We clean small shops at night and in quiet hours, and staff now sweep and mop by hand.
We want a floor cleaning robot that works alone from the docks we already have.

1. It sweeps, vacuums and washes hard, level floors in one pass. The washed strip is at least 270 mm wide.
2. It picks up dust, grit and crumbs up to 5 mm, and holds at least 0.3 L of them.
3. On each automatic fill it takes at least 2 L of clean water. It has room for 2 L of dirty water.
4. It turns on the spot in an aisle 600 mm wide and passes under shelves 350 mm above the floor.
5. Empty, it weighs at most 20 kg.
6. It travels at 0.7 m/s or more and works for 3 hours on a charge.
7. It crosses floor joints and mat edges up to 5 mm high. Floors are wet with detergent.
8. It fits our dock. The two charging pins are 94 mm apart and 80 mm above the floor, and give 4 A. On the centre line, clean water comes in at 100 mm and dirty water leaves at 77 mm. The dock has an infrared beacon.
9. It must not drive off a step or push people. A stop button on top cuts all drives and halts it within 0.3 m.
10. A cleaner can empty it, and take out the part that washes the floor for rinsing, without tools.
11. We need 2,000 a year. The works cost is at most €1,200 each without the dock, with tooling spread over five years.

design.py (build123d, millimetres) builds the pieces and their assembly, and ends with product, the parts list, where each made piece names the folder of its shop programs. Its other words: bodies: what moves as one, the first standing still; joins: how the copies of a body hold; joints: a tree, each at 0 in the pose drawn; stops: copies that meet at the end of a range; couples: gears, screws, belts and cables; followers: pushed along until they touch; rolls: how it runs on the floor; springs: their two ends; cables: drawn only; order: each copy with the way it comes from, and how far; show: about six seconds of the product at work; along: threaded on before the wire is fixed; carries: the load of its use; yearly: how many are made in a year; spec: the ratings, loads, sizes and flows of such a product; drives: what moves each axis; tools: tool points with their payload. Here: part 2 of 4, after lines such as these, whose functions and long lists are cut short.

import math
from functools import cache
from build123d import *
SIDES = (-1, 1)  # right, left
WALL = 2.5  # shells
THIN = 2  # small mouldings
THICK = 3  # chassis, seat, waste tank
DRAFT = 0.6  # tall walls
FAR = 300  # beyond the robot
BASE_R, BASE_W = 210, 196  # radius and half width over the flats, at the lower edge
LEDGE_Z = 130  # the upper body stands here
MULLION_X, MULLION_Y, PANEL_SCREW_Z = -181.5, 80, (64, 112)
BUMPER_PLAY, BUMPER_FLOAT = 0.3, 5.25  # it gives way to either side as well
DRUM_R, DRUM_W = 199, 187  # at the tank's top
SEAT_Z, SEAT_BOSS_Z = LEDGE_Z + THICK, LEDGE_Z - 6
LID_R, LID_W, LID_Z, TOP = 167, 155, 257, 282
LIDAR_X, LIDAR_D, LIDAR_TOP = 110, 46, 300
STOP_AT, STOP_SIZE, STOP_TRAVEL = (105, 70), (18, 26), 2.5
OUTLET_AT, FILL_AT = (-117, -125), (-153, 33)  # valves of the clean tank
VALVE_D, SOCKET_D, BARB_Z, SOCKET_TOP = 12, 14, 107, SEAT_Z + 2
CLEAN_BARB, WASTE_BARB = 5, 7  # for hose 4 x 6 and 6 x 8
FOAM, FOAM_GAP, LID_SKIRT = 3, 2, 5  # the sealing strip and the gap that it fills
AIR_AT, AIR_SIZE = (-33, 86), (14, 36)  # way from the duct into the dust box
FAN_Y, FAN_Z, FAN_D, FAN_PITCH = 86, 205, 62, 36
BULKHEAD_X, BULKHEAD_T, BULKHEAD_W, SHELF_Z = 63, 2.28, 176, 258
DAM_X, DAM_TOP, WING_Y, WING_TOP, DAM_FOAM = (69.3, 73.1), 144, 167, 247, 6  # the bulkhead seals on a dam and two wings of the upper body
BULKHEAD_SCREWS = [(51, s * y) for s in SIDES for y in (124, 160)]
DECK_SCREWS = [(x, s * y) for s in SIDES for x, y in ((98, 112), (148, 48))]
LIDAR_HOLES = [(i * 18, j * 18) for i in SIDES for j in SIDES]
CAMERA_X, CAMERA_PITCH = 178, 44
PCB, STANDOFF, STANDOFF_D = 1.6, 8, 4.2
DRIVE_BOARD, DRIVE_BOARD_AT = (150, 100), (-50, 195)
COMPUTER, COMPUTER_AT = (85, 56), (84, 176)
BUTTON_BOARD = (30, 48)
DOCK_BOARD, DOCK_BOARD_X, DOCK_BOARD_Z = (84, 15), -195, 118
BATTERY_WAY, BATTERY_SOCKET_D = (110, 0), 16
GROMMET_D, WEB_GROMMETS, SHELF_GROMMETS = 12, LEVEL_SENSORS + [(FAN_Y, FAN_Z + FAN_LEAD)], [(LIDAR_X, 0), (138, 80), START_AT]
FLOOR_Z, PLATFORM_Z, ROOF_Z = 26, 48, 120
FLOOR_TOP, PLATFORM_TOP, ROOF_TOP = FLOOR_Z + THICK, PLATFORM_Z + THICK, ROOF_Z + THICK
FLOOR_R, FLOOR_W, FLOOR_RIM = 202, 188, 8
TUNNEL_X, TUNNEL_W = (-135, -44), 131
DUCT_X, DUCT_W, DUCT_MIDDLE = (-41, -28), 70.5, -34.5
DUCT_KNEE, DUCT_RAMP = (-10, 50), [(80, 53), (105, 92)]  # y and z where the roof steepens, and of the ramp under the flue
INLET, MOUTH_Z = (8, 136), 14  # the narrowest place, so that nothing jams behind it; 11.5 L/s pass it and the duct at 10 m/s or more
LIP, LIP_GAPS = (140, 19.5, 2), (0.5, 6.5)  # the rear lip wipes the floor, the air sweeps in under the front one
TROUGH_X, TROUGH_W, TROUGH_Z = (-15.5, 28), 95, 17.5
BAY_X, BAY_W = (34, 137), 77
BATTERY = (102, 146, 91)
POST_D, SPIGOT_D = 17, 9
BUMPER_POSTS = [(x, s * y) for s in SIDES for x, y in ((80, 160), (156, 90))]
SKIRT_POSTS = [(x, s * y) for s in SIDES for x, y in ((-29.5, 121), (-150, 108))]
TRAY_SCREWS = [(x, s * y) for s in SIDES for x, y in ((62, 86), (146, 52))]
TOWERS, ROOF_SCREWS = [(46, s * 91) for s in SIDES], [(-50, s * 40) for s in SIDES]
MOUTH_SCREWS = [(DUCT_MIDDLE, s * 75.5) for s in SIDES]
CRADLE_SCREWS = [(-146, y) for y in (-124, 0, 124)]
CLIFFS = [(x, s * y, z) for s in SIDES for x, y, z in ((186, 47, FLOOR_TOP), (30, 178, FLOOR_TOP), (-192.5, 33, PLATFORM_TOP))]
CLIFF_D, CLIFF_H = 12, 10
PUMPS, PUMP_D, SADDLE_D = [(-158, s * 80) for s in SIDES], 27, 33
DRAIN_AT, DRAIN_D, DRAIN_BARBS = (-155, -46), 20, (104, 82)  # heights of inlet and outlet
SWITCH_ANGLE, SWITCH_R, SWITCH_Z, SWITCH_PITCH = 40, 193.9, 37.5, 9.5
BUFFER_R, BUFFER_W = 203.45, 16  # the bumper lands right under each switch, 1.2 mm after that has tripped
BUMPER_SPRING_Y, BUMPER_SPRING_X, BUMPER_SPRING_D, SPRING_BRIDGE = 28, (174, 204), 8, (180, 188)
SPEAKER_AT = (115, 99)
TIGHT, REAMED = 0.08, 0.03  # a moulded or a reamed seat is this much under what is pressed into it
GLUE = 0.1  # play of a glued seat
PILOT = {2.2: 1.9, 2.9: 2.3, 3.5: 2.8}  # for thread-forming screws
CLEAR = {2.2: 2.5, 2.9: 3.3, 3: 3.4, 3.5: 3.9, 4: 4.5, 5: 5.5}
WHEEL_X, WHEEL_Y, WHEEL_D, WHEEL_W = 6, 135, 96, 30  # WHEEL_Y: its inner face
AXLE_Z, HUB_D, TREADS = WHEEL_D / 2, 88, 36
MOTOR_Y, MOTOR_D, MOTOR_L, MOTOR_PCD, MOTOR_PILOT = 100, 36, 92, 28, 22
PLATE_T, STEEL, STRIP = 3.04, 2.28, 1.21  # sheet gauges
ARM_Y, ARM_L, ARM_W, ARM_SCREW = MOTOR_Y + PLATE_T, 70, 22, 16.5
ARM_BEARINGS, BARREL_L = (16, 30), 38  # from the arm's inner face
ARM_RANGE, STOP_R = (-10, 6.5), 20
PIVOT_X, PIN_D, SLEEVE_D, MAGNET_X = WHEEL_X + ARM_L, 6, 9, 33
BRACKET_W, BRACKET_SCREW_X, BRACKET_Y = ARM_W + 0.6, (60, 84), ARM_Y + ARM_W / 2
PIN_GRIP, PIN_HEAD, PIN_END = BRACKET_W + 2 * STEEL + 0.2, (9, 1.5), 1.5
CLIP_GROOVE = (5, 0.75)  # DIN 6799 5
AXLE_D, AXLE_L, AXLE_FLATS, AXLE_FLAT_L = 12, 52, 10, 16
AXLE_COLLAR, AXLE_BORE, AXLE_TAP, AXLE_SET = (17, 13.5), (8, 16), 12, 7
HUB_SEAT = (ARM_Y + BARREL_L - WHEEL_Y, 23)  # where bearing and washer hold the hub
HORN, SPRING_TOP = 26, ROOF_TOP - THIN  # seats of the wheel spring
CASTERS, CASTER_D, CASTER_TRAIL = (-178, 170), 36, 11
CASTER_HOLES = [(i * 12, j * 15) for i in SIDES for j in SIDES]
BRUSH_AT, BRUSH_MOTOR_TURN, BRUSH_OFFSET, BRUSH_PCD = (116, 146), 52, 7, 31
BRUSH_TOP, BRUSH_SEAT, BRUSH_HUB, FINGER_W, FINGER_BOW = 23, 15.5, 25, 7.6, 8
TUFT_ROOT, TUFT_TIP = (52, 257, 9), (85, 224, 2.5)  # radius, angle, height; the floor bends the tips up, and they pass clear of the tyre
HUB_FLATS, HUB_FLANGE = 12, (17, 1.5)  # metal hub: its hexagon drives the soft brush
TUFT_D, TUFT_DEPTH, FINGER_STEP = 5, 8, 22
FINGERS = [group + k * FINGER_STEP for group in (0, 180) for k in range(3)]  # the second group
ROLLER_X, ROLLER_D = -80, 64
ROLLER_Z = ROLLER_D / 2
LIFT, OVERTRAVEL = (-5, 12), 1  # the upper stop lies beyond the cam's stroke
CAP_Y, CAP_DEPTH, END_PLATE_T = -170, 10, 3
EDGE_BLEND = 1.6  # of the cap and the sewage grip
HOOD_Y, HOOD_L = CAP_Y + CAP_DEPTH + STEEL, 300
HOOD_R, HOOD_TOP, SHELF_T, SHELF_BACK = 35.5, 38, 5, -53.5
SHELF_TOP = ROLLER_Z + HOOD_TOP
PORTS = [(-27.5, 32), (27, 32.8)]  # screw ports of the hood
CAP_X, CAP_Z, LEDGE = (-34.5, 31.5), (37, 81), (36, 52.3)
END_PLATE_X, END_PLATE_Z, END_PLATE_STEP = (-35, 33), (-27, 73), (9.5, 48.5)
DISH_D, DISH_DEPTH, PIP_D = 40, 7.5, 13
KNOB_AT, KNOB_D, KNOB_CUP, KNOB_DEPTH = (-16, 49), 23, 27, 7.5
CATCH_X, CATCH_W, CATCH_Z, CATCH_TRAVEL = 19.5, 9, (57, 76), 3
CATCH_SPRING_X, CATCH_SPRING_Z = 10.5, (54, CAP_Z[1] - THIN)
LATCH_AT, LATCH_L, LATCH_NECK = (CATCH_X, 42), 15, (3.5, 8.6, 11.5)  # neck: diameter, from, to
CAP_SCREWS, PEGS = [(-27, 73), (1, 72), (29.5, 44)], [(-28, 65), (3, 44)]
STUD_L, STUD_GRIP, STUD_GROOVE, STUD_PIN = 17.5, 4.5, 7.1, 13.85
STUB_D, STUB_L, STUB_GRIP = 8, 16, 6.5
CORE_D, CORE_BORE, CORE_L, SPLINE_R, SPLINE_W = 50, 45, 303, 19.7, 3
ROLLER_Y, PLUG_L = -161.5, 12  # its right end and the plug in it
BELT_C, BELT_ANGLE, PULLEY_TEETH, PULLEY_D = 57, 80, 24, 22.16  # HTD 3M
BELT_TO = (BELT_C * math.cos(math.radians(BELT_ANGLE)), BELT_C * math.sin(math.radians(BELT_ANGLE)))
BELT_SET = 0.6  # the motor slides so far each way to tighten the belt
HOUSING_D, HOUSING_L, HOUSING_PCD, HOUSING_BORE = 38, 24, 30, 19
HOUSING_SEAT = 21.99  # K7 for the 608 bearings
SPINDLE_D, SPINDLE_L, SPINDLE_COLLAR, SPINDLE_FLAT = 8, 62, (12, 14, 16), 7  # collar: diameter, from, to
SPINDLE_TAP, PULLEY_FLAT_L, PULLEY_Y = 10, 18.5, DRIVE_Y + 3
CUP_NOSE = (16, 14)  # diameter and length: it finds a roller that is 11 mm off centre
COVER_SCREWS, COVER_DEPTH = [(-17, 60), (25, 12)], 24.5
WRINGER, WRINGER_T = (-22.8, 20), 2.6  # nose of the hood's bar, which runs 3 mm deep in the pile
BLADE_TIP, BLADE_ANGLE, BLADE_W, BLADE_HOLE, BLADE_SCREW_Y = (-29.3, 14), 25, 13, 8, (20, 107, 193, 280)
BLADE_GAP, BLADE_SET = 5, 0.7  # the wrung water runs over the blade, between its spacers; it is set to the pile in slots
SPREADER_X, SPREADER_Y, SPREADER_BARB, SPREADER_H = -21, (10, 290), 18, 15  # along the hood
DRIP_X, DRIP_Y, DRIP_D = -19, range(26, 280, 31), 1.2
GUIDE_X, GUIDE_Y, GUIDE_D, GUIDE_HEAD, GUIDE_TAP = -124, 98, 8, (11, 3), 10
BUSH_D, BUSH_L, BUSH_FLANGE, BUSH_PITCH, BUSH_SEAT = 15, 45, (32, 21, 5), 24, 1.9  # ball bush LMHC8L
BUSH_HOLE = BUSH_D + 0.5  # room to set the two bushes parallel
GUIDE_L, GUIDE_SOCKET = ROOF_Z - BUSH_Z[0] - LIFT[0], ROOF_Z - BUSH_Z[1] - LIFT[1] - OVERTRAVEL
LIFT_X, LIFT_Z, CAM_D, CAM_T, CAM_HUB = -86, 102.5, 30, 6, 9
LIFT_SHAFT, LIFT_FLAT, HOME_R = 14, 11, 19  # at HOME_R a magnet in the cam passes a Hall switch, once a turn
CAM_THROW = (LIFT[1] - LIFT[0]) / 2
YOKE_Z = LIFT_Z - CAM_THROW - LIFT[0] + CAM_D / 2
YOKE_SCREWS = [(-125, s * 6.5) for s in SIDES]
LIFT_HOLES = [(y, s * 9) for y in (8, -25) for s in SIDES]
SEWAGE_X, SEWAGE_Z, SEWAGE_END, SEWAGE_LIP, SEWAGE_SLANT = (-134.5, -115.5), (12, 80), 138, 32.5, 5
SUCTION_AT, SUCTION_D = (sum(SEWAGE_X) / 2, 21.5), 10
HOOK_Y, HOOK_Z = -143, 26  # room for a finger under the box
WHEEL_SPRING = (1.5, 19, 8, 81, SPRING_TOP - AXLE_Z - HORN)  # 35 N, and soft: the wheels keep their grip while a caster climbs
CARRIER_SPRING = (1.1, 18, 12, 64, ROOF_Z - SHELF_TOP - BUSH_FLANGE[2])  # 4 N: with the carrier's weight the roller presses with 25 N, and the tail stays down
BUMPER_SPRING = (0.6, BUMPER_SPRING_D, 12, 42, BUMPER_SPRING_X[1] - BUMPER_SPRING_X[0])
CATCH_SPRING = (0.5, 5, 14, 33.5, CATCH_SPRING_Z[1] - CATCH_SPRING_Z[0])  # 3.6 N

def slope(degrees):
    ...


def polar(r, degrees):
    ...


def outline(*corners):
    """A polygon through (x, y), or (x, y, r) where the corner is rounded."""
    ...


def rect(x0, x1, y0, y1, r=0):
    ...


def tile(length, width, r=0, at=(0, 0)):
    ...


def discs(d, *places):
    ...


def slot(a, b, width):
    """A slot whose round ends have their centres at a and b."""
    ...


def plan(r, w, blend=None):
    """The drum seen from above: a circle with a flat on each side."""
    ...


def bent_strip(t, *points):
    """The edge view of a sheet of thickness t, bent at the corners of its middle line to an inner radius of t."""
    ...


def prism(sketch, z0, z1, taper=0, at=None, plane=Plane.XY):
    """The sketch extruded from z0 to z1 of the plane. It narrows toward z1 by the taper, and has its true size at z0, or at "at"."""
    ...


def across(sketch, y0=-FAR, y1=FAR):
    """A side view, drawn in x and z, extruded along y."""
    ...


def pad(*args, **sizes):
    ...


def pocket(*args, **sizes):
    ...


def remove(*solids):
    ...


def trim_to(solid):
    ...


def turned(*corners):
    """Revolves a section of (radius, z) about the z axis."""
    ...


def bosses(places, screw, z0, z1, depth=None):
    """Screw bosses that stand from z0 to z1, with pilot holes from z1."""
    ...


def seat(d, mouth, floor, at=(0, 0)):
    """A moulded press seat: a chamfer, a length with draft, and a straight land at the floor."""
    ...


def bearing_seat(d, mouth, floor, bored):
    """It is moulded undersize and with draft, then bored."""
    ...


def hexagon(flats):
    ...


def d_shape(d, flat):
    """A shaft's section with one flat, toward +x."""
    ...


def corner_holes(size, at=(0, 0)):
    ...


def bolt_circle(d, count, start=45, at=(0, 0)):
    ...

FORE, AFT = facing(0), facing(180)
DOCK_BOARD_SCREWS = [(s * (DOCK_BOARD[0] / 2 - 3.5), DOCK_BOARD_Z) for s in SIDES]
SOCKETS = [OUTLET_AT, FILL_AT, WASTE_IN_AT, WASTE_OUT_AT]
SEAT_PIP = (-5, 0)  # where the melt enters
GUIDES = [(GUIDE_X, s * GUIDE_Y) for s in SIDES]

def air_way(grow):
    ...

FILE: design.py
def posts(places, z0, z1, top):
    """Hollow posts from z0 to a shoulder at z1, with a spigot and a pilot hole up to top."""
    pad(discs(POST_D, *places), z0, z1, DRAFT)
    pocket(discs(POST_D - 4.4, *places), z0 - THICK, z1 - WALL, DRAFT, at=z0)
    pad(discs(7, *places), z1 - WALL, top - 12, 1)
    if top > z1:
        pad(discs(SPIGOT_D, *places), z1, top, DRAFT)
    pocket(discs(PILOT[3.5], *places), top, top - 12, DRAFT)


def bosses_from_below(places, screw, under, height):
    """Bosses on a floor, for screws that come from its underside."""
    pad(discs(2 * screw + 0.5, *places), under + THICK, under + height, 1)
    pocket(discs(PILOT[screw], *places), under, under + height, DRAFT)


def under_roof(grow=0):
    """All that lies under the duct's roof, which climbs from the mouth's right end to the flue."""
    rise, neck = 1.2 * grow, AIR_AT[1] - AIR_SIZE[1] / 2
    roof = [(neck, ROOF_Z + rise), (DUCT_KNEE[0], DUCT_KNEE[1] + rise), (-DUCT_W, FLOOR_TOP + 1 + rise), (-FAR, FLOOR_TOP + 1 + rise)]
    return prism(outline((-FAR, 0), (FAR, 0), (FAR, ROOF_Z + rise), *roof), -FAR, 0, plane=FORE)


def duct_body(grow):
    """The funnel over the mouth."""
    return prism(rect(DUCT_X[0] - 0.76 * grow, DUCT_X[1] + grow, -DUCT_W - grow, DUCT_W + grow), FLOOR_Z, LEDGE_Z, DRAFT) & under_roof(grow)


def over_ramp(drop=0):
    corners = [(DUCT_W, DUCT_KNEE[1]), *DUCT_RAMP]
    return prism(outline((0, DUCT_KNEE[1] - drop), *[(y + drop / 2, z - drop) for y, z in corners], (DUCT_RAMP[1][0] + drop / 2, FAR), (0, FAR)), -FAR, 0, plane=FORE)


def duct_neck():
    """The way on from the funnel, up the ramp, to the flue."""
    return prism(air_way(0), LEDGE_Z, DUCT_KNEE[1] - 1, DRAFT) & over_ramp()


def under_ramp():
    return prism(rect(DUCT_X[0], DUCT_X[1] + WALL, DUCT_W + WALL, DUCT_RAMP[1][0] - 0.5, 1.5), FLOOR_Z, LEDGE_Z, DRAFT) - over_ramp(WALL)


def brush_motor_at(side):
    return Location((BRUSH_AT[0], side * BRUSH_AT[1], FLOOR_TOP), (0, 0, side * BRUSH_MOTOR_TURN)) * Rot(180, 0, 0)


def switch_at(side):
    return Location((*polar(SWITCH_R, side * SWITCH_ANGLE), SWITCH_Z), (0, 0, side * SWITCH_ANGLE - 90))


def spots(place, points):
    """Where points of a placed piece lie, seen from above."""
    return [tuple((place * Pos(*p)).position)[:2] for p in points]


BRUSH_HOLES = bolt_circle(BRUSH_PCD, 3, 180, (-BRUSH_OFFSET, 0))
BRUSH_MOTOR_SCREWS = [p for s in SIDES for p in spots(brush_motor_at(s), BRUSH_HOLES)]
SWITCH_SCREWS = [p for s in SIDES for p in spots(switch_at(s), [(i * SWITCH_PITCH / 2, 0) for i in SIDES])]
CASTER_SCREWS = [(x + u, v) for x in CASTERS for u, v in CASTER_HOLES]
BRACKET_SCREWS = [(x, s * BRACKET_Y) for s in SIDES for x in BRACKET_SCREW_X]
NOSE_X, NOSE_W = 197, 38  # platform of the front caster


def spring_window(y):
    """The room under a bridge, open below so that the mould can form it."""
    half, top = BUMPER_SPRING_D / 2 + 0.3, PLATFORM_TOP + BUMPER_SPRING_D + 0.4
    return prism(rect(SPRING_BRIDGE[0] - 0.3, SPRING_BRIDGE[1] + 1.5, y - half, y + half), PLATFORM_Z, top, DRAFT, at=top)


def spring_channel(y):
    """Two walls, an end and a bridge hold the rear half of a bumper spring; its front half bends with the bumper."""
    half, start, top = BUMPER_SPRING_D / 2 + 0.3, BUMPER_SPRING_X[0], PLATFORM_TOP + BUMPER_SPRING_D + 0.4
    pad(rect(start - WALL, SPRING_BRIDGE[1], y - half - THIN, y + half + THIN), PLATFORM_TOP, top + THIN, 1)
    pocket(rect(start, SPRING_BRIDGE[0], y - half, y + half), top + THIN, PLATFORM_TOP, DRAFT, at=PLATFORM_TOP + BUMPER_SPRING_D / 2)
    remove(spring_window(y))


def fill_post_room():
    """The post that holds the fill socket is open below, and toward the barb."""
    x, y = FILL_AT
    return prism(rect(x - 8.4, x + 8.4, y - 9.5, y + 8.4), PLATFORM_Z, ROOF_Z, DRAFT)


def outlet_tab(z0, z1, at):
    return prism(discs(22, OUTLET_AT), z0, z1, 1, at=at)


def make_chassis():
    back, front = TUNNEL_X
    deck_plan = plan(FLOOR_R, FLOOR_W)
    wells = [outline((TROUGH_X[0] - 3.5, s * TROUGH_W), (33, s * TROUGH_W), (33, s * 101.5), (48, s * 101.5), (48, s * 132), (58, s * 132), (58, s * 168),
                     (20, s * 168), (20, s * FAR), (-FAR, s * FAR), (-FAR, s * 132), (TROUGH_X[0] - 3.5, s * 132)) for s in SIDES]
    with BuildPart() as chassis:
        pad((deck_plan & rect(front + 1, FAR, -FAR, FAR)) - wells, FLOOR_Z, FLOOR_TOP)
        for s in SIDES:
            pad((deck_plan - plan(FLOOR_R - THIN, FLOOR_W - THIN)) & rect(21, FAR, s * (NOSE_W - 1), s * FAR), FLOOR_TOP, FLOOR_TOP + FLOOR_RIM, 1)
            inner, outer = (BRACKET_Y + k * (BRACKET_W / 2 + STEEL + 1.8) for k in SIDES)  # ribs tie the arm's bracket to tower and bay
            ribs = [rect(50, 94, s * y - 1.2, s * y + 1.2) for y in (inner, outer)] + [rect(92.6, 95, s * (BAY_W + 2), s * (outer + 1.2))]
            pad(rect(129, 131, s * (BAY_W + 2), s * 119) + ribs, FLOOR_TOP, FLOOR_TOP + 12, 1)
            buffer = (discs(2 * BUFFER_R) - discs(2 * FLOOR_R - 2)) & Rot(0, 0, s * SWITCH_ANGLE) * rect(0, FAR, -BUFFER_W / 2, BUFFER_W / 2)
            pad(buffer, FLOOR_Z, FLOOR_TOP + FLOOR_RIM - 1, 1)
        # tunnel of the roller, and the floor behind it
        tunnel = prism(rect(back - WALL, front + WALL, -TUNNEL_W, TUNNEL_W), FLOOR_Z, ROOF_TOP, DRAFT, at=ROOF_TOP - 20)
        tunnel -= [prism(rect(back, front, -FAR, FAR), FLOOR_Z, ROOF_Z, DRAFT, at=ROOF_Z), prism(rect(-FAR, -100, -FAR, FAR), 0, PLATFORM_Z)]
        add(tunnel)
        pad(discs(2 * BASE_R - 12) & rect(-FAR, back - 1.5, -TUNNEL_W, TUNNEL_W), PLATFORM_Z, PLATFORM_TOP)
        pocket(rect(back - 10, back + 3, -80, 80, 2), ROOF_TOP, 92, 1, at=ROOF_Z)  # ways for the hoses
        pocket(rect(back - 10, back + 1, -FAR, -116, 2), ROOF_TOP, 102, 1, at=ROOF_Z)
        pocket(rect(-97, -57, -70, 52, 3) + rect(back - 5, -90, -16, 16), ROOF_TOP, ROOF_Z - 1, 1, at=ROOF_Z)
        add(outlet_tab(ROOF_Z, ROOF_TOP, ROOF_Z))
        pad(rect(-131, -97.5, 17, 19) + rect(-99.5, -97.5, 17, GUIDE_Y - 10), ROOF_TOP, LEDGE_Z - 0.5, 1)  # it stiffens the roof round the socket
        x, y = FILL_AT
        pad(rect(x - 10.6, x + 10.6, y - 8.5, y + 10.6), PLATFORM_TOP, ROOF_TOP, DRAFT)
        remove(fill_post_room())
        pocket(discs(VALVE_D + 0.2, *SOCKETS), ROOF_Z, ROOF_TOP)
        for s in SIDES:
            add(prism(rect(-196, back - 1.5, s * 21.5 - 1, s * 21.5 + 1), PLATFORM_TOP, 72, DRAFT) & across(outline((-196, PLATFORM_TOP), (back, PLATFORM_TOP), (back, 72), (-196, 54))))
        pad(tile(2.6, 2 * MULLION_Y - 16, at=(MULLION_X, 0)), PLATFORM_TOP, PLATFORM_TOP + 14, 1)  # it leads the caster's load to the mullions
        pad(discs(BUSH_D, *GUIDES), ROOF_Z, ROOF_Z - GUIDE_SOCKET, 1)
        for x, y in GUIDES:  # ribs take the roller's drag from the guide pins
            loop = slot((x, y), (0, y), 14) - slot((x, y), (0, y), 9.2)
            pad(loop & rect(-FAR, front - 1, -FAR, FAR), ROOF_TOP, LEDGE_Z - 0.5, 1)
        pocket(discs(GUIDE_D + 0.13, *GUIDES), ROOF_Z, ROOF_Z - GUIDE_SOCKET)
        pocket(discs(CLEAR[4], *GUIDES), ROOF_Z, ROOF_TOP)
        pad(discs(7.5, *ROOF_SCREWS), ROOF_Z, ROOF_TOP - 11, 1)
        pocket(discs(PILOT[3.5], *ROOF_SCREWS), ROOF_TOP, ROOF_TOP - 11)
        pad(discs(SADDLE_D + 2 * THIN, *PUMPS) + discs(DRAIN_D + 2 * THIN, DRAIN_AT), PLATFORM_TOP, PLATFORM_TOP + 10, DRAFT)
        pocket(discs(SADDLE_D, *PUMPS) + discs(DRAIN_D + GLUE, DRAIN_AT), PLATFORM_TOP + 10, PLATFORM_TOP, DRAFT, at=PLATFORM_TOP)
        # air duct, trough of the wheel motors, battery bay
        add(duct_body(WALL))
        pad(air_way(WALL) & rect(front + 1.2, FAR, 0, FAR), FLOOR_TOP, LEDGE_Z - FOAM_GAP, DRAFT, at=LEDGE_Z)
        remove(duct_body(0), duct_neck(), under_ramp())
        add(prism(discs(7, MOUTH_SCREWS[1]), DUCT_KNEE[1] + 5, FLOOR_Z, DRAFT, at=FLOOR_Z) - over_ramp(1))
        pocket(discs(PILOT[3.5], MOUTH_SCREWS[1]), FLOOR_Z, DUCT_KNEE[1] - 1, DRAFT)
        pad(rect(TROUGH_X[0] - THICK, TROUGH_X[1] + THICK, -TROUGH_W, TROUGH_W), FLOOR_Z, TROUGH_Z - THICK, 1)
        pocket(rect(*TROUGH_X, -TROUGH_W - 1, TROUGH_W + 1), FLOOR_TOP, TROUGH_Z, 1, at=FLOOR_Z)
        pad(rect(BAY_X[0] - WALL, BAY_X[1] + WALL, -BAY_W - WALL, BAY_W + WALL, 3 + WALL), FLOOR_TOP, ROOF_TOP, DRAFT, at=ROOF_Z)
        pocket(rect(*BAY_X, -BAY_W, BAY_W, 3), FLOOR_Z, ROOF_Z, DRAFT, at=ROOF_Z)
        pocket(discs(BATTERY_SOCKET_D + 0.2, BATTERY_WAY), ROOF_Z, ROOF_TOP)
        # platform of the front caster
        pad(rect(BAY_X[1] + 2, NOSE_X, -NOSE_W, NOSE_W), FLOOR_TOP, PLATFORM_TOP, DRAFT, at=PLATFORM_TOP)
        pocket(rect(BAY_X[1] + 3.5, FAR, WALL - NOSE_W, NOSE_W - WALL), FLOOR_Z, PLATFORM_Z, DRAFT, at=PLATFORM_Z)
        for s in SIDES:
            spring_channel(s * BUMPER_SPRING_Y)
        shoulder = LEDGE_Z - WALL
        posts(BUMPER_POSTS, FLOOR_TOP, shoulder - 2 * BUMPER_PLAY, LEDGE_Z)
        posts(SKIRT_POSTS[::2], FLOOR_TOP, shoulder, LEDGE_Z)
        posts(SKIRT_POSTS[1::2], PLATFORM_TOP, shoulder, LEDGE_Z)
        posts(TOWERS, FLOOR_TOP, ROOF_TOP, ROOF_TOP)
        bosses_from_below(TRAY_SCREWS + MOUTH_SCREWS[:1], 3.5, FLOOR_Z, 12)
        bosses_from_below(CASTER_SCREWS + CRADLE_SCREWS, 3.5, PLATFORM_Z, 12)
        bosses(SWITCH_SCREWS, 2.2, FLOOR_TOP, SWITCH_Z, 8)
        holes = discs(CLEAR[4], *BRACKET_SCREWS) + discs(CLEAR[3], *BRUSH_MOTOR_SCREWS) + discs(12.2, *[(BRUSH_AT[0], s * BRUSH_AT[1]) for s in SIDES])
        pocket(holes + discs(4, SPEAKER_AT, *bolt_circle(14, 6, 0, SPEAKER_AT)), FLOOR_Z, FLOOR_TOP)
        for x, y, z in CLIFFS:
            pocket(discs(CLIFF_D + GLUE, (x, y)), z - THICK, z)
    return chassis.part


def make_battery_tray():
    """It closes the bay from below; its cheeks and a foam pad hold the battery."""
    (back, front), t = BAY_X, PLATE_T
    y, z, cheek = (BATTERY[1] + t) / 2 + 0.3, FLOOR_Z - t / 2, (76, 126)
    with BuildPart() as tray:
        ears = [slot(at, (at[0] - 8 * (at[0] > front), at[1] * 0.9), 12) for at in TRAY_SCREWS]
        reliefs = [rect(cheek[0] - 4, cheek[1] + 4, s * (y - 2.5 * t), s * FAR, 1.5) for s in SIDES]
        pad(rect(back - 2, front + 3, -BAY_W - 5, BAY_W + 5, 5) + ears - reliefs - discs(CLEAR[3.5], *TRAY_SCREWS), FLOOR_Z - t, FLOOR_Z)
        pad(bent_strip(t, (-y, ROOF_Z - 12), (-y, z), (y, z), (y, ROOF_Z - 12)), *cheek, plane=FORE)
    return tray.part


def mouth_bore():
    return prism(tile(*INLET, 1, (DUCT_MIDDLE, 0)), DUCT_KNEE[1] + 1, MOUTH_Z, DRAFT, at=MOUTH_Z)


def make_suction_mouth():
    """Its spigot lines the wide foot of the duct, so that the air stays fast; it comes off to clear the duct."""
    (back, front), w = DUCT_X, DUCT_W - 0.1
    with BuildPart() as mouth:
        pad(rect(back - 0.4, front + 0.4, -w - 0.5, w + 0.5, 1.5), FLOOR_Z, MOUTH_Z, DRAFT)
        pad(rect(back + 1.5, front - 1.5, -MOUTH_SCREWS[1][1] - 5, MOUTH_SCREWS[1][1] + 5, 3), FLOOR_Z, FLOOR_Z - THIN)
        add(prism(rect(back + 0.1, front - 0.1, -w, w, 1), FLOOR_Z, DUCT_KNEE[1], DRAFT) & under_roof(-0.2))
        remove(mouth_bore())
        pocket(discs(CLEAR[3.5], *MOUTH_SCREWS), FLOOR_Z, FLOOR_Z - THIN)
    return mouth.part


@cache
def make_mouth_lip():
    with BuildPart() as lip:
        pad(tile(*LIP[:2], 2), 0, LIP[2])
    return lip.part


@cache
def make_pump_saddle():
    with BuildPart() as saddle:
        turned((6, 0), (SADDLE_D / 2 + 0.25, 0), (SADDLE_D / 2 + 0.4, 14), (PUMP_D / 2 + 0.5, 14), (PUMP_D / 2 - 0.3, 12), (PUMP_D / 2 - 0.4, THIN), (6, THIN))
    return saddle.part


SPRING_PEGS = [(WHEEL_X, s * (MOTOR_Y + PLATE_T / 2)) for s in SIDES]


def make_stiffener():
    """It ties the roof to the battery bay, takes the wheel springs, and carries the lift motor on its tongue."""
    x, z = LIFT_X + PLATE_T / 2, ROOF_TOP + PLATE_T / 2
    half = [(55, 100, 4), (43, 100, 3), (43, 114, 4), (-16, 114, 6), (-16, 50, 6), (-58, 50, 6)]
    with BuildPart() as stiffener:
        add(across(bent_strip(PLATE_T, (55, z), (x, z), (x, LIFT_Z - 16))))
        trim_to(prism(outline(*half, (-70, 26, 6), (-FAR, 26), (-FAR, -33), (-70, -33, 6), *[(u, -v, r) for u, v, r in half[::-1]]), 0, LEDGE_Z))
        pocket(discs(CLEAR[3.5], *TOWERS, *ROOF_SCREWS, *SPRING_PEGS) + discs(8, SEAT_PIP), ROOF_TOP, LEDGE_Z)
        pocket(Pos(0, LIFT_Z) * (discs(11) + discs(CLEAR[3], *LIFT_HOLES) + discs(PIN_D + GLUE, (HOME_R, 0))), LIFT_X, LIFT_X + PLATE_T, plane=FORE)
    return stiffener.part


@cache
def make_spring_peg():
    with BuildPart() as peg:
        turned((PILOT[3.5] / 2, 0), (10.5, 0), (10.5, THIN), (7.5, THIN), (7, 10), (5.4, 10), (5.3, THIN), (3.6, THIN), (3.5, 10), (PILOT[3.5] / 2 + 0.1, 10))
    return peg.part


BOARD_STANDOFFS = corner_holes(DRIVE_BOARD, DRIVE_BOARD_AT) + corner_holes(COMPUTER, COMPUTER_AT)
BUTTON_STANDOFFS = corner_holes(BUTTON_BOARD, STOP_AT)[::3]
FAN_HOLES = [(i * FAN_PITCH / 2, j * FAN_PITCH / 2) for i in SIDES for j in SIDES]
FAN_SCREWS = [(FAN_Y + u, FAN_Z + v) for u, v in FAN_HOLES]
LIDAR_SCREWS = [(LIDAR_X + u, v) for u, v in LIDAR_HOLES]
CAMERA_SCREWS = [(CAMERA_X, s * CAMERA_PITCH / 2) for s in SIDES]

def make_bulkhead():
    """With its foam strip on dam and wings it parts the wet room from the electronics; its shelf carries deck and lidar."""
    t = BULKHEAD_T
    half = [(BULKHEAD_W, LEDGE_Z), (BULKHEAD_W, WING_TOP, 3), (146, WING_TOP, 3), (146, TOP)]
    with BuildPart() as bulkhead:
        add(across(bent_strip(t, (44, SEAT_Z + t / 2), (BULKHEAD_X + t / 2, SEAT_Z + t / 2), (BULKHEAD_X + t / 2, SHELF_Z + t / 2), (DRUM_R, SHELF_Z + t / 2))))
        trim_to(prism(outline(*half, *[(-c[0], *c[1:]) for c in half[::-1]]), 0, FAR, plane=FORE))
        trim_to(prism(discs(2 * 186) + rect(0, 70, -FAR, FAR), 0, TOP))
        pocket(discs(CLEAR[3.5], *BULKHEAD_SCREWS), SEAT_Z, SEAT_Z + t)
        pocket(discs(STANDOFF_D, *BOARD_STANDOFFS) + discs(CLEAR[3], *FAN_SCREWS) + discs(GROMMET_D, *WEB_GROMMETS), BULKHEAD_X, BULKHEAD_X + t, plane=FORE)
        shelf = discs(STANDOFF_D, *BUTTON_STANDOFFS) + discs(CLEAR[3], *LIDAR_SCREWS, *CAMERA_SCREWS) + discs(CLEAR[3.5], *DECK_SCREWS) + discs(GROMMET_D, *SHELF_GROMMETS)
        pocket(shelf, SHELF_Z, SHELF_Z + t)
    return bulkhead.part


def bare_board(size, holes):
    with BuildPart() as board:
        pad(tile(*size, 2) - holes, 0, PCB)
    return board.part


DOCK_BOARD_HOLES = [(y, 0) for y, z in DOCK_BOARD_SCREWS]
STOP_PINS = [(x, y) for y in (-2.5, 2.5) for x in (-2.5, 0, 2.5)]


def make_drive_board():
    return bare_board(DRIVE_BOARD, discs(3.2, *corner_holes(DRIVE_BOARD)))


def make_dock_board():
    return bare_board(DOCK_BOARD, discs(CLEAR[2.2], *DOCK_BOARD_HOLES))


def make_button_board():
    return bare_board(BUTTON_BOARD, discs(3.2, *corner_holes(BUTTON_BOARD)[::3]) + discs(0.9, *STOP_PINS))


def coil(wire, outer, coils, free, fitted):
    with BuildPart() as spring:
        pad(discs(outer) - discs(outer - 2 * wire), 0, fitted)
    return spring.part


def make_wheel_spring():
    return coil(*WHEEL_SPRING)


def make_carrier_spring():
    return coil(*CARRIER_SPRING)


def make_bumper_spring():
    return coil(*BUMPER_SPRING)


def make_catch_spring():
    return coil(*CATCH_SPRING)


# The drive modules."""The wheel spring stands on the shoulders of its horn."""
    half = [(21, -21, 4), (21, 21, 4), (11, 21), (11, HORN), (7.5, HORN), (7.5, HORN + 5), (5.5, HORN + 9)]
    with BuildPart() as plate:
        pad(outline(*half, *[(-c[0], *c[1:]) for c in half[::-1]]), 0, PLATE_T)
        pocket(discs(MOTOR_PILOT + 0.1) + discs(CLEAR[2.9], *ARM_SCREWS) + discs(3.2, *MOTOR_HOLES), 0, PLATE_T)
    return plate.part


@cache
def make_wheel_arm(machined=True):
    inner, outer = ARM_BEARINGS
    swing = (ARM_RANGE[1] - ARM_RANGE[0]) / 2
    with BuildPart() as arm:
        pad(outline((12, -12), (ARM_L - STOP_R, -10.8, 20), (ARM_L, -7), (ARM_L, 7), (ARM_L - STOP_R, 10.8, 20), (12, 12)) + discs(14.2, (ARM_L, 0)), 0, ARM_W, DRAFT)
        pocket(outline((10, -8.8), (43, -7.8, 1), (43, 7.8, 1), (10, 8.8)) + outline((57, -6, 1), (64, -4.5, 1), (64, 4.5, 1), (57, 6, 1)), ARM_W, THICK, DRAFT)
        turned((0, 0), (20.5, 0), (20.3, inner - 1.5), (17.2, inner + 2.5), (17, BARREL_L), (0, BARREL_L))
        pad(discs(6.6, *ARM_SCREWS), 0, 10, 1)
        pocket(discs(PILOT[2.9], *ARM_SCREWS), 0, 10, DRAFT)
        pocket(discs(35), 0, inner - 2.5, 1)
        bearing_seat(28, inner - 2.5, inner + 8, machined)  # for the 6001 bearings
        bearing_seat(28, BARREL_L, outer, machined)
        pocket(discs(25), inner, BARREL_L, DRAFT, at=outer)
        pad(discs(10, (MAGNET_X, 0)), THICK, ARM_W, DRAFT)
        pocket(discs(5.5, (MAGNET_X, 0)), 0, ARM_W - 5.5, DRAFT)
        pocket(discs(6 + GLUE, (MAGNET_X, 0)), ARM_W, ARM_W - 3)
        if machined:
            pocket(discs(PIN_D + 0.1, (ARM_L, 0)), 0, ARM_W)
        else:
            pocket(discs(PIN_D - 0.2, (ARM_L, 0)), ARM_W, 0, DRAFT)
        ends = [(ARM_L + x, y) for x, y in (polar(STOP_R, 180 + s * swing) for s in SIDES)]
        pocket(slot(ends[0], ends[1], SLEEVE_D + 0.4), 0, ARM_W, DRAFT, at=ARM_W / 2)
    return arm.part


@cache
def make_arm_bracket():
    """x and z are the robot's; y = 0 is the middle of the arm."""
    y, z = (BRACKET_W + STEEL) / 2, FLOOR_TOP + STEEL / 2
    side = outline((50, 0), (92, 0), (92, 40), (82, 57, 5), (32, 57, 5), (32, 37, 3), (50, 37))
    with BuildPart() as bracket:
        pad(bent_strip(STEEL, (-y, 57), (-y, z), (y, z), (y, 57)), 0, 100, plane=FORE)
        trim_to(across(side))
        remove(across(discs(PIN_D + 0.1, *BRACKET_HOLES)))
        pocket(discs(5.4, *[(x, 0) for x in BRACKET_SCREW_X]), FLOOR_TOP, FLOOR_TOP + STEEL)  # for M4 clinch nuts
    return bracket.part


@cache
def make_arm_pin():
    """z = 0 lies under the head."""
    r, (head, high), (groove, wide) = PIN_D / 2 - 0.02, PIN_HEAD, CLIP_GROOVE
    end = PIN_GRIP + wide + PIN_END
    with BuildPart() as pin:
        turned((0, -high), (head / 2, -high), (head / 2, 0), (r, 0), (r, PIN_GRIP), (groove / 2, PIN_GRIP), (groove / 2, PIN_GRIP + wide), (r, PIN_GRIP + wide), (r, end - 0.5), (r - 0.5, end), (0, end))
    return pin.part


def drilled(d, z, depth):
    """A blind hole along the axis, down from z or, with a negative depth, up; it ends in the drill's point."""
    tip = math.copysign(d / 2 * slope(31), depth)
    revolve(Plane.XZ * outline((0, z), (d / 2, z), (d / 2, z - depth), (0, z - depth - tip)), Axis.Z, mode=Mode.SUBTRACT)


def tapped(d, pitch, z, depth):
    """A blind thread along the axis, with the tapping drill's hole beyond it."""
    pocket(discs(d), z, z - depth)
    drilled(d - pitch, z, depth + math.copysign(3 * pitch, depth))


@cache
def make_wheel_axle():
    (collar, collar_l), r = AXLE_COLLAR, AXLE_D / 2
    with BuildPart() as axle:
        turned((0, 0), (collar / 2 - 0.5, 0), (collar / 2, 0.5), (collar / 2, collar_l), (r, collar_l), (r, AXLE_L - 0.5), (r - 0.5, AXLE_L), (0, AXLE_L))
        drilled(AXLE_BORE[0], 0, -AXLE_BORE[1])
        tapped(5, 0.8, AXLE_L, AXLE_TAP)
        pocket(tile(20, 20) - tile(20, AXLE_FLATS), AXLE_L - AXLE_FLAT_L, AXLE_L)
        pocket(discs(4, (0, AXLE_SET)), 0, collar, plane=FORE)
    return axle.part


@cache
def make_wheel_hub():
    """z = 0 is the wheel's inner face."""
    r, (low, high), face = HUB_D / 2, HUB_SEAT, WHEEL_W
    with BuildPart() as hub:
        turned((0, low), (8.3, low), (8.5, high - THICK), (13.7, high - THICK), (13.9, face - 4.5), (r - 2.7, face - 4.5), (r - 2.4, 0), (r, 0), (r - 0.3, face),
               (r - 7, face), (r - 8.5, face - 1.5), (11.2, face - 1.5), (11, high), (0, high))
        for angle in range(0, 360, 60):  # ribs
            pad(Rot(0, 0, angle) * rect(7.5, r - 1.5, -0.9, 0.9), face - 4, 10, DRAFT)
        pocket(discs(22), face - 1.5, high, 2, at=high)
        pocket(discs(AXLE_D + 0.45), low, low + 0.7)
        pocket(discs(AXLE_D + 0.05) & tile(20, AXLE_FLATS + 0.02), low, high, DRAFT, at=high)
    return hub.part


@cache
def make_tyre():
    r, hub = WHEEL_D / 2, HUB_D / 2
    with BuildPart() as tyre:
        turned((hub, 0), (r - 1, 0), (r, 1), (r - 0.3, WHEEL_W - 1), (r - 1.3, WHEEL_W), (hub - 0.3, WHEEL_W))
        remove(*[prism(Rot(0, 0, (k + 0.5) * 360 / TREADS) * rect(r - 1.2, r + 2, -1.1, 1.1), WHEEL_W, 0, DRAFT, at=WHEEL_W / 3) for k in range(TREADS)])
    return tyre.part


# The side brushes; z = 0 is the floor


def tuft_line(finger, side=-1):
    """Root and tip of a tuft."""
    ends = [Vector(*polar(r, angle + finger), z) for r, angle, z in (TUFT_ROOT, TUFT_TIP)]
    return [Vector(p.X, -side * p.Y, p.Z) for p in ends]


def umbrella(low=0):
    """The cone that the fingers are cut from, or with low, all that lies under it."""
    under = [(0, BRUSH_SEAT), (16, BRUSH_SEAT), (44, 5.9), (FAR / 2, 2)]
    over = [(FAR / 2, low), (0, low)] if low else [(FAR / 2, 10.5), (45, 13.6), (17, BRUSH_TOP), (0, BRUSH_TOP)]
    return Solid.revolve((Plane.XZ * outline(*under, *over)).face(), 360, Axis.Z)


def side_brush(side, drilled=True):
    fingers, forks, grooves = [], [], []
    for finger in FINGERS:
        root, tip = (Vector(p.X, p.Y) for p in tuft_line(finger, side))
        way = (tip - root).normalized()
        knee, wide = root - way * (TUFT_DEPTH + 2), Vector(-way.Y, way.X) * FINGER_W / 2
        bow = Edge.make_three_point_arc((0, 0), knee / 2 + Vector(knee.Y, -knee.X).normalized() * side * FINGER_BOW, knee)
        fingers += [SlotArc(bow, FINGER_W + 0.02), outline(*[tuple(p)[:2] for p in (knee + wide, knee - wide, root - wide, root + wide)])]
        forks.append(tuple(bow @ 0.62)[:2])
        grooves.append(Location(tuple(bow @ 0.88)[:2], math.degrees(math.atan2((bow % 0.88).Y, (bow % 0.88).X))) * tile(1.4, FINGER_W + 2))
    webs = [outline((0, 0), *forks[k:k + 3]) for k in (0, 3)]
    with BuildPart() as brush:
        add(prism(discs(30) + fingers + webs, 2, BRUSH_TOP, 1, at=10) & umbrella())
        remove(prism(Sketch() + grooves, BRUSH_TOP, 11, 2, at=14) - Pos(0, 0, -0.8) * umbrella())  # where the sockets begin
        pocket(hexagon(HUB_FLATS - 0.2), BRUSH_SEAT, BRUSH_TOP, 1)
        for finger in FINGERS * drilled:
            root, tip = tuft_line(finger, side)
            pocket(discs(TUFT_D), -TUFT_DEPTH, 2, plane=Plane(root, z_dir=tip - root))
    return brush.part


@cache
def make_brush_hub():
    """The screw draws it onto the shaft's end, and its flange carries the brush."""
    flange, t = HUB_FLANGE
    with BuildPart() as hub:
        pad(discs(flange), BRUSH_SEAT, BRUSH_SEAT - t, 3)
        pad(hexagon(HUB_FLATS), BRUSH_SEAT, BRUSH_HUB, 1)
        pocket(d_shape(6.02, 5.52), BRUSH_HUB, BRUSH_SEAT + WALL, DRAFT, at=BRUSH_SEAT + WALL)
        pocket(discs(6.6), BRUSH_SEAT - t, BRUSH_SEAT, 5)
        pocket(discs(CLEAR[3]), BRUSH_SEAT, BRUSH_SEAT + WALL, 2)
    return hub.part


def make_right_brush():
    return side_brush(-1)


def make_left_brush():
    return side_brush(1)


# The roller's carrier. Its plates and caps are drawn as seen from the right: x forward, y up


def blade_point(s, h=0):
    """The point that lies s behind the scraper's edge and h over its upper face."""
    (x, z), (u, v) = polar(s, BLADE_ANGLE), polar(h, BLADE_ANGLE + 90)
    return BLADE_TIP[0] - x + u, BLADE_TIP[1] - z + v


def blade_at(y=0):
    return Location((BLADE_TIP[0], y, BLADE_TIP[1]), (0, -BLADE_ANGLE, 0))


def hood_section():
    r, z, heel = HOOD_R + WALL, WRINGER[1], BLADE_W - 0.5
    arch = discs(2 * r) & outline((0, 0), polar(60, 25), (50, 50), (-60, 50), (-60, z), WRINGER)
    shelf = rect(SHELF_BACK, 0, HOOD_TOP - SHELF_T, HOOD_TOP)
    foot = outline(blade_point(4, BLADE_GAP), blade_point(heel, BLADE_GAP), blade_point(heel, BLADE_GAP + 6), (-29, 24), (-29, z), (-31, z - WRINGER_T / 2))
    ports = discs(7.8, *PORTS) + slot(PORTS[0], (-22, 30), 6) + slot(PORTS[1], (23.5, 28.5), 5)
    slits = slot(PORTS[0], (-34, 28), 1.5) + slot(PORTS[1], (32, 39), 1.5)
    return arch + shelf + foot + ports - discs(2 * HOOD_R) - discs(PILOT[3.5], *PORTS) - slits + slot((-31, z), WRINGER, WRINGER_T)


def on_hood(places):
    return [(x - ROLLER_X, y - HOOD_Y) for x, y in places]


BUSH_HOLES = [(0, s * BUSH_PITCH / 2) for s in SIDES]
BUSH_SCREWS = [(x + u, y + v) for x, y in GUIDES for u, v in BUSH_HOLES]


def make_hood():
    """x and z count from the roller's axis, y from the right end."""
    with BuildPart() as hood:
        add(across(hood_section(), 0, HOOD_L))
        pocket(discs(BUSH_HOLE, *on_hood(GUIDES)), 0, HOOD_TOP)
        pocket(discs(3, *on_hood(BUSH_SCREWS)) + discs(4, *on_hood(YOKE_SCREWS)), HOOD_TOP - SHELF_T, HOOD_TOP)
        pocket(discs(DRIP_D, *[(DRIP_X, y) for y in DRIP_Y]), 20, HOOD_TOP)
        pocket(discs(PILOT[2.9], *[(-BLADE_HOLE, y) for y in BLADE_SCREW_Y]), BLADE_GAP, BLADE_GAP + 9, plane=Plane(blade_at()))
    return hood.part


def make_scraper():
    """Its edge skims off what the hood's bar wrings out; its whole rear edge lies over the trough."""
    slots = [slot((-BLADE_HOLE - BLADE_SET, y), (-BLADE_HOLE + BLADE_SET, y), CLEAR[2.9]) for y in BLADE_SCREW_Y]
    with BuildPart() as blade:
        pad(rect(-BLADE_W, 0, 1, HOOD_L - 4), -STRIP, 0)
        pocket(discs(GUIDE_HEAD[0] + 2, *[(-BLADE_W - 3.3, y) for x, y in on_hood(GUIDES)]) + slots, -STRIP, 0)
    return blade.part


def make_spreader():
    (start, end), barb = SPREADER_Y, (0, SPREADER_BARB)
    with BuildPart() as spreader:
        pad(rect(-5, 5, start, end, 3), 0, 7, 1)
        pad(discs(CLEAN_BARB, barb), 7, SPREADER_H, 1)
        pocket(rect(-3, 3, start + THIN, end - THIN, 1), 0, 7 - THIN, 1)
        pocket(discs(2.7, barb), 0, SPREADER_H, DRAFT)
    return spreader.part


def make_yoke():
    """The cam lifts the carrier by its upper leg."""
    low, high = SHELF_TOP + STEEL / 2, YOKE_Z + STEEL / 2
    with BuildPart() as yoke:
        add(across(bent_strip(STEEL, (-131, low), (-112, low), (-112, high), (LIFT_X - 2.5, high)), -12, 12))
        pocket(discs(CLEAR[4], *YOKE_SCREWS), low - STEEL, low + STEEL)
    return yoke.part


def make_lift_cam():
    """The flat of its bore lies toward the rim's far side. Its hub stands on the end of the shaft's flat."""
    centre = (CAM_THROW, 0)
    with BuildPart() as cam:
        pad(discs(CAM_D, centre), 0, CAM_T, DRAFT)
        pocket(discs(CAM_D - 2 * WALL, centre), CAM_T, WALL, 1)
        pad(discs(10.6), WALL, CAM_HUB, 1)
        pad(discs(10, (HOME_R, 0)) & discs(CAM_D - 1, centre), WALL, CAM_T, 1)
        seat(5.96, CAM_T, CAM_T - 3, (HOME_R, 0))  # 0.12 tight on the magnet, as acetal takes no glue
        pocket(d_shape(6.02, 5.52), 0, CAM_HUB, DRAFT, at=CAM_HUB)
    return cam.part


@cache
def make_guide_pin():
    """z = 0 lies on the head. It is stainless for the wet; at 54 HRC the ball bush bears 300 N on it, and gets 40."""
    r, (head, high) = GUIDE_D / 2, GUIDE_HEAD
    with BuildPart() as pin:
        turned((0, -high), (head / 2, -high), (head / 2, 0), (r, 0), (r, GUIDE_L - 0.5), (r - 0.5, GUIDE_L), (0, GUIDE_L))
        tapped(4, 0.7, GUIDE_L, GUIDE_TAP)
    return pin.part


def cap_outline(inset=0, bottom=CAP_Z[0]):
    (back, front), top, (ledge_x, ledge_z) = CAP_X, CAP_Z[1] - inset, LEDGE
    return outline((back + inset, bottom), (ledge_x - inset, bottom), (ledge_x - inset, ledge_z - inset), (front - inset, ledge_z - inset), (front - inset, top, 11 - inset), (back + inset, top))


def make_right_plate():
    with BuildPart() as plate:
        pad(cap_outline(0.3, 24) - discs(2 * HOOD_R - 2), 0, STEEL)
        holes = discs(CLEAR[3.5], *PORTS) + discs(CLEAR[2.9], *CAP_SCREWS) + discs(PIN_D + 0.4, LATCH_AT, KNOB_AT)
        pocket(holes + tile(3, 13, at=KNOB_AT), 0, STEEL)  # the knob's cross pin passes when it stands upright
    return plate.part


HOUSING_HOLES = bolt_circle(HOUSING_PCD, 3, 20)
ROLLER_MOTOR_HOLES = bolt_circle(MOTOR_PCD, 4, BELT_ANGLE, BELT_TO)


def belt_slot(at, width):
    x, y = polar(BELT_SET, BELT_ANGLE)
    return slot((at[0] - x, at[1] - y), (at[0] + x, at[1] + y), width)


def make_left_plate():
    with BuildPart() as plate:
        pad(outline((-34.5, 8, 8), (-16, -21, 10), (16, -21, 10), (34, 6, 8), (34, 76, 18), (-23, 76, 14), (-23, 50, 8), (-34.5, 40, 5)), 0, PLATE_T)
        pocket(discs(CLEAR[3.5], *PORTS) + discs(CLEAR[3], *HOUSING_HOLES) + discs(3, *COVER_SCREWS) + discs(HOUSING_BORE), 0, PLATE_T)
        pocket(belt_slot(BELT_TO, MOTOR_PILOT + 0.1) + slot(*ROLLER_MOTOR_HOLES[::2], 3.2), 0, PLATE_T)
        for at in ROLLER_MOTOR_HOLES:
            pocket(belt_slot(at, 3.2), 0, PLATE_T)
    return plate.part


def make_roller_cap():
    """z = 0 lies on the right plate."""
    face, inside, (step_x, step_z) = CAP_DEPTH, CAP_DEPTH - THIN, END_PLATE_STEP
    with BuildPart() as cap:
        pad(cap_outline(), 0, face, 1)
        fillet([edge for edge in cap.edges().group_by(Axis.Z)[-1] if edge.center().Y > LEDGE[1] + 8], EDGE_BLEND)
        pad(rect(step_x + 0.5, LEDGE[0] - 0.3, CAP_Z[0] + 0.3, LEDGE[1] - 0.3) - rect(0, END_PLATE_X[1] + 0.3, 0, step_z + 0.3), face, face + END_PLATE_T)
        pocket(cap_outline(THIN, 0), 0, inside, 1)
        for x, span in ((CATCH_SPRING_X - 3.7, (51, CAP_Z[1] - 1)), (CATCH_X + 6.6, (50, 72))):  # guides of spring and catch
            pad(rect(x - 0.8, x + 0.8, *span), inside, 0, 1)
        bosses(CAP_SCREWS, 2.9, inside, 0, 8.2)
        window = rect(CATCH_X - CATCH_W / 2 - 0.2, CATCH_X + CATCH_W / 2 + 0.2, *CATCH_Z, 0.8)
        notches = [slot(at, (at[0], 20), d) for at, d in ((KNOB_AT, KNOB_CUP + 1), (LATCH_AT, 9.6))]
        pocket(window + notches + discs(4.6, *PEGS), inside, face)
    return cap.part


def make_end_plate():
    """z = 0 is its inner face."""
    (back, front), (bottom, top), (step_x, step_z) = END_PLATE_X, END_PLATE_Z, END_PLATE_STEP
    t, r, floor = END_PLATE_T, DISH_D / 2, END_PLATE_T - DISH_DEPTH
    boss = ROLLER_Y - CAP_Y - 0.5
    with BuildPart() as plate:
        pad(outline((back, -12, 6), (-12, bottom, 25), (15, bottom, 22), (front, -6, 14), (front, step_z, 2), (step_x, step_z), (step_x, top, 2), (back, top, 2)), 0, t)
        turned((0, 0), (r + 2, 0), (r + 1.5, floor - WALL), (6, floor - WALL), (5.9, -boss), (0, -boss))
        revolve(Plane.XZ * outline((0, t), (r + 0.6, t), (r, t - 0.6), (r - 0.5, floor), (PIP_D / 2, floor), (PIP_D / 2 - 0.3, 0.5, 0.8), (0, 0.5)), Axis.Z, mode=Mode.SUBTRACT)
        seat(STUB_D + TIGHT, -boss, STUB_GRIP - boss)
        pocket(discs(KNOB_CUP + 0.1, KNOB_AT), 0, t)
        pocket(discs(2.8, *bolt_circle(KNOB_CUP + 6, 4, 90, KNOB_AT)[:2]), t, t - 0.5, 20)  # the knob's two settings
        pad(discs(4.4, *PEGS), 0, -6, DRAFT)
        pad(discs(9, LATCH_AT), 0, -6.5, 1)
        seat(PIN_D + TIGHT, -6.5, 1.5, LATCH_AT)
    return plate.part


KNOB_PEG = polar(7.5, 45)


def make_knob_cup():
    """z = 0 is its rim."""
    r, floor = KNOB_CUP / 2, -KNOB_DEPTH
    with BuildPart() as cup:
        turned((PIN_D / 2 + 0.1, floor), (KNOB_D / 2 + 0.15, floor), (KNOB_D / 2 + 0.25, 0), (r, 0), (r, -END_PLATE_T), (r - 0.1, floor - THIN), (PIN_D / 2 + 0.1, floor - THIN))
        pad(discs(2.6, KNOB_PEG), floor, floor + 3)  # it ends the quarter turn
    return cup.part


def make_lock_knob():
    """z = 0 lies on the cup's floor."""
    r = KNOB_D / 2
    with BuildPart() as knob:
        turned((0, 0), (4.8, 0), (4.9, KNOB_DEPTH - 3), (r - 1.6, KNOB_DEPTH - 3), (r - 1.5, 0), (r, 0), (r - 0.1, KNOB_DEPTH, 0.6), (0, KNOB_DEPTH))
        for angle, way in ((45, 1), (-45, -1)):  # stops
            pad(Rot(0, 0, angle) * rect(3.5, r - 1, way * 1.3, way * 2.8), KNOB_DEPTH - 3, 0.5, DRAFT, at=3)
        pocket(tile(16.5, 2.4, 1), KNOB_DEPTH, KNOB_DEPTH - 1.6, 3)  # for a coin
        pocket(outline((-1.8, 6), (1.8, 6), (0, 9.5)), KNOB_DEPTH, KNOB_DEPTH - 0.4)  # pointer
        pocket(discs(PIN_D), 0, STUD_GRIP)
    return knob.part


def make_lock_stud():
    r, (groove, wide) = PIN_D / 2, CLIP_GROOVE
    with BuildPart() as stud:
        turned((0, 0), (r - 0.4, 0), (r + 0.03, 0.4), (r + 0.03, STUD_GROOVE), (groove / 2, STUD_GROOVE), (groove / 2, STUD_GROOVE + wide), (r, STUD_GROOVE + wide), (r, STUD_L - 0.8), (r - 0.8, STUD_L), (0, STUD_L))
        pocket(discs(2.5 - REAMED, (0, STUD_PIN)), -PIN_D, PIN_D, plane=FORE)
    return stud.part


def make_latch_pin():
    r, (neck, start, end) = PIN_D / 2, LATCH_NECK
    with BuildPart() as pin:
        turned((0, 0), (r - 0.4, 0), (r + 0.03, 0.4), (r + 0.03, start), (neck / 2, start), (neck / 2, end), (r, end), (r, end + 1), (1.4, LATCH_L), (0, LATCH_L))
    return pin.part


def make_roller_stub():
    r = STUB_D / 2
    with BuildPart() as stub:
        turned((0, 0), (r - 0.4, 0), (r + 0.03, 0.4), (r + 0.03, STUB_GRIP - 0.5), (r - 0.03, STUB_GRIP), (r - 0.03, STUB_L - 1), (r - 1, STUB_L), (0, STUB_L))
    return stub.part


def make_catch():
    """x = 0 is its middle; y and z are the cap's. Its tip drops into the latch pin's neck."""
    (low, high), half, back, front = CATCH_Z, CATCH_W / 2, 0.2, CAP_DEPTH - THIN - 0.2
    top, foot, lug = high - CATCH_TRAVEL, LATCH_AT[1] + 5, CATCH_SPRING_Z[0]
    with BuildPart() as catch:
        pad(rect(-half - 1, half + 1, foot, top, 1), back, front, DRAFT)
        pad(rect(CATCH_SPRING_X - CATCH_X - 2.5, -half, lug - THIN, lug), back, front - 1, DRAFT, at=CAP_DEPTH / 2 - 1)
        pad(rect(-half, half, low, top - 0.1, 0.6), front, CAP_DEPTH)
        pad(rect(-4, 4, LATCH_AT[1] + LATCH_NECK[0] / 2 + 0.1, foot + 1), back, back + 2.4)
        pocket(rect(0.8 - half, half - 0.8, foot + THIN, top - THIN, 0.5), back, front - 1.6, DRAFT)
        for k in range(4):  # grip for a fingernail
            pocket(tile(CATCH_W - 3, 1.2, at=(0, low + 3.5 + 3 * k)), CAP_DEPTH, CAP_DEPTH - 0.5)
    return catch.part


def core_section():
    ribs = [Rot(0, 0, angle) * rect(SPLINE_R, CORE_BORE / 2 + 1, -SPLINE_W / 2, SPLINE_W / 2) for angle in range(0, 360, 90)]
    return discs(CORE_D) - discs(CORE_BORE) + ribs


def make_roller_core():
    with BuildPart() as core:
        pad(core_section(), 0, CORE_L)
    return core.part


def finned_cup(length, hub, play):
    """A cup whose fins centre the roller's core and take its ribs between them; its floor lies at z = length."""
    r, tip = SPLINE_R - 0.4, CORE_BORE / 2 - play
    turned((0, 0), (hub / 2, 0), (hub / 2 + 0.2, length - WALL), (r - THIN - 0.2, length - WALL), (r - THIN + 0.1, 0), (r, 0), (r - 0.3, length), (0, length))
    nose = Solid.revolve((Plane.XZ * outline((0, 0), (tip, 0), (tip - 0.15, length - 4), (r - 1, length), (0, length))).face(), 360, Axis.Z)
    for angle in range(0, 360, 90):
        for s in SIDES:
            add(prism(Rot(0, 0, angle) * rect(r - 1.5, CORE_D, s * (SPLINE_W / 2 + play), s * (SPLINE_W / 2 + play + THIN)), 0, length, DRAFT) & nose)


def make_drive_cup():
    """Its cone leads the roller on; the screw lies in a well."""
    depth, r, (nose, length) = SPINDLE_COLLAR[1], SPLINE_R - 0.7, CUP_NOSE
    floor, top = depth + WALL, depth + WALL + length
    with BuildPart() as cup:
        finned_cup(floor, 13, 0.2)
        turned((4.4, floor), (r, floor), (nose / 2, top), (4.7, top))
        revolve(Plane.XZ * outline((6.7, depth), (r - 1.9, depth), (r - 1.95, floor - 0.7), (8, top - 3.2), (6.9, top - 3.2)), Axis.Z, mode=Mode.SUBTRACT)
        pocket(d_shape(SPINDLE_D + 0.02, SPINDLE_FLAT + 0.02), 0, depth, DRAFT, at=depth)
        pocket(discs(CLEAR[4]), depth, floor)
    return cup.part


def make_idle_plug(machined=True):
    with BuildPart() as plug:
        finned_cup(PLUG_L, 27, 0)
        bearing_seat(22, 0, 7, machined)  # for the 608 bearing
        pocket(discs(HOUSING_BORE), 7, PLUG_L - WALL + 0.3, 2)
    return plug.part


def make_spindle():
    """z = 0 is its end in the drive cup."""
    r, (collar, start, end) = SPINDLE_D / 2, SPINDLE_COLLAR
    with BuildPart() as spindle:
        turned((0, 0), (r - 0.5, 0), (r, 0.5), (r, start), (collar / 2, start), (collar / 2, end), (r, end), (r, SPINDLE_L - 0.5), (r - 0.5, SPINDLE_L), (0, SPINDLE_L))
        tapped(4, 0.7, 0, -SPINDLE_TAP)
        for span in ((0, start), (SPINDLE_L - PULLEY_FLAT_L, SPINDLE_L)):
            pocket(rect(SPINDLE_FLAT - r, r + 1, -r, r), *span)
    return spindle.part


def make_bearing_housing():
    """z = 0 lies on the left plate."""
    r, bore, ring, l = HOUSING_D / 2, HOUSING_BORE / 2, HOUSING_SEAT / 2, HOUSING_L
    with BuildPart() as housing:
        turned((ring + 0.5, 0), (r, 0), (r, l - 1), (r - 1, l), (ring + 0.5, l), (ring, l - 0.5), (ring, l - 7), (bore, l - 7), (bore, 7), (ring, 7), (ring, 0.5))
        pocket(discs(3, *HOUSING_HOLES), 0, 8)
        pocket(discs(2.5, *HOUSING_HOLES), 0, 10)
    return housing.part


def make_belt_cover():
    """z = 0 lies on the left plate."""

    def bone(inset):
        return discs(42 - 2 * inset, (0, 0), BELT_TO) + slot((0, 0), BELT_TO, 33 - 2 * inset)

    with BuildPart() as cover:
        pad(bone(0), 0, -COVER_DEPTH, DRAFT)
        pad(slot(COVER_SCREWS[0], BELT_TO, 9) + slot(COVER_SCREWS[1], (0, 0), 9), 0, -THIN)
        pocket(bone(THIN), 0, THIN - COVER_DEPTH, DRAFT)
        pocket(discs(CLEAR[3], *COVER_SCREWS), 0, -THIN)
    return cover.part


# The sewage box, in the robot's coordinates

TOWER_Y = CAP_Y + CAP_DEPTH - 1  # the box's tall end and its grip stay outside this


def sewage_outline(inset):
    back, front = SEWAGE_X[0] + inset, SEWAGE_X[1] - inset
    return outline((back, SEWAGE_END - inset, 3 - inset), (back, CAP_Y + SEWAGE_SLANT + inset * 0.8, 3 - inset), (front, CAP_Y + inset * 1.25, 2.4 - inset), (front, SEWAGE_END - inset, 3 - inset))


def suction_hole():
    return across(discs(SUCTION_D, SUCTION_AT), SEWAGE_END - 4, FAR)


def finger_hook():
    """Open below and behind: a finger pulls on the inside of the box's end."""
    back, front = SEWAGE_X[0] - 4, SEWAGE_X[1] - THIN - 0.2
    return prism(outline((back, CAP_Y + SEWAGE_SLANT + 3.4), (front, CAP_Y + 2.7, 1), (front, HOOK_Y, 1), (back, HOOK_Y)), SEWAGE_Z[0], HOOK_Z, 1)

def make_sewage_box():
    (back, front), (low, high) = SEWAGE_X, SEWAGE_Z
    with BuildPart() as box:
        pad(sewage_outline(0), high, low, DRAFT, at=SEWAGE_LIP)
        remove(prism(sewage_outline(THIN), high, low + THIN, DRAFT, at=SEWAGE_LIP) - prism(rect(back - 5, front + 5, -FAR, HOOK_Y + THIN), low, HOOK_Z + THIN, 1))
        remove(finger_hook())
        lowered = outline((back - 5, -136), (back + 4, -136), (back + 4, TOWER_Y), (front + 5, TOWER_Y), (front + 5, FAR), (back - 5, FAR))
        pocket(lowered, high, SEWAGE_LIP, DRAFT, at=SEWAGE_LIP)  # the trough under the scraper
        pocket(rect(back - 5, front + 5, TOWER_Y, FAR), high, SHELF_TOP - SHELF_T + LIFT[0] - 3, DRAFT, at=SEWAGE_LIP)  # its gusset stays under the hood
        pocket(rect(back + 0.6, front - 0.6, -TUNNEL_W, TUNNEL_W), SEWAGE_LIP, SEWAGE_LIP - 1.6, 40)  # drips on the brim run inward
        remove(suction_hole())
    return box.part


def make_sewage_grip():
    (back, front), low, top = SEWAGE_X, SEWAGE_Z[1], ROLLER_Z + CAP_Z[1]
    lean = (low - SEWAGE_LIP) * slope(DRAFT)

    def block(inset):
        side = outline((back - lean + inset, low + inset), (front + lean - inset, low + inset), (front + lean - inset, top - inset), (back - lean + inset, top - inset, 17 - inset))
        slant = outline((back - 5, FAR), (back - 5, CAP_Y + SEWAGE_SLANT + 0.8 + inset), (front + 5, CAP_Y - 1.7 + inset), (front + 5, FAR))
        return prism(side, -TOWER_Y - 0.5, 2 - CAP_Y, DRAFT, plane=Plane.XZ) & prism(slant, 0, FAR)

    with BuildPart() as grip:
        add(block(0))
        fillet([edge for edge in grip.faces().sort_by(Axis.Y)[0].edges() if edge.center().Z > low + 1 and edge.center().X < front - 1], EDGE_BLEND)
        remove(block(THIN))
    return grip.part


CRADLE_END = SEWAGE_END + 4
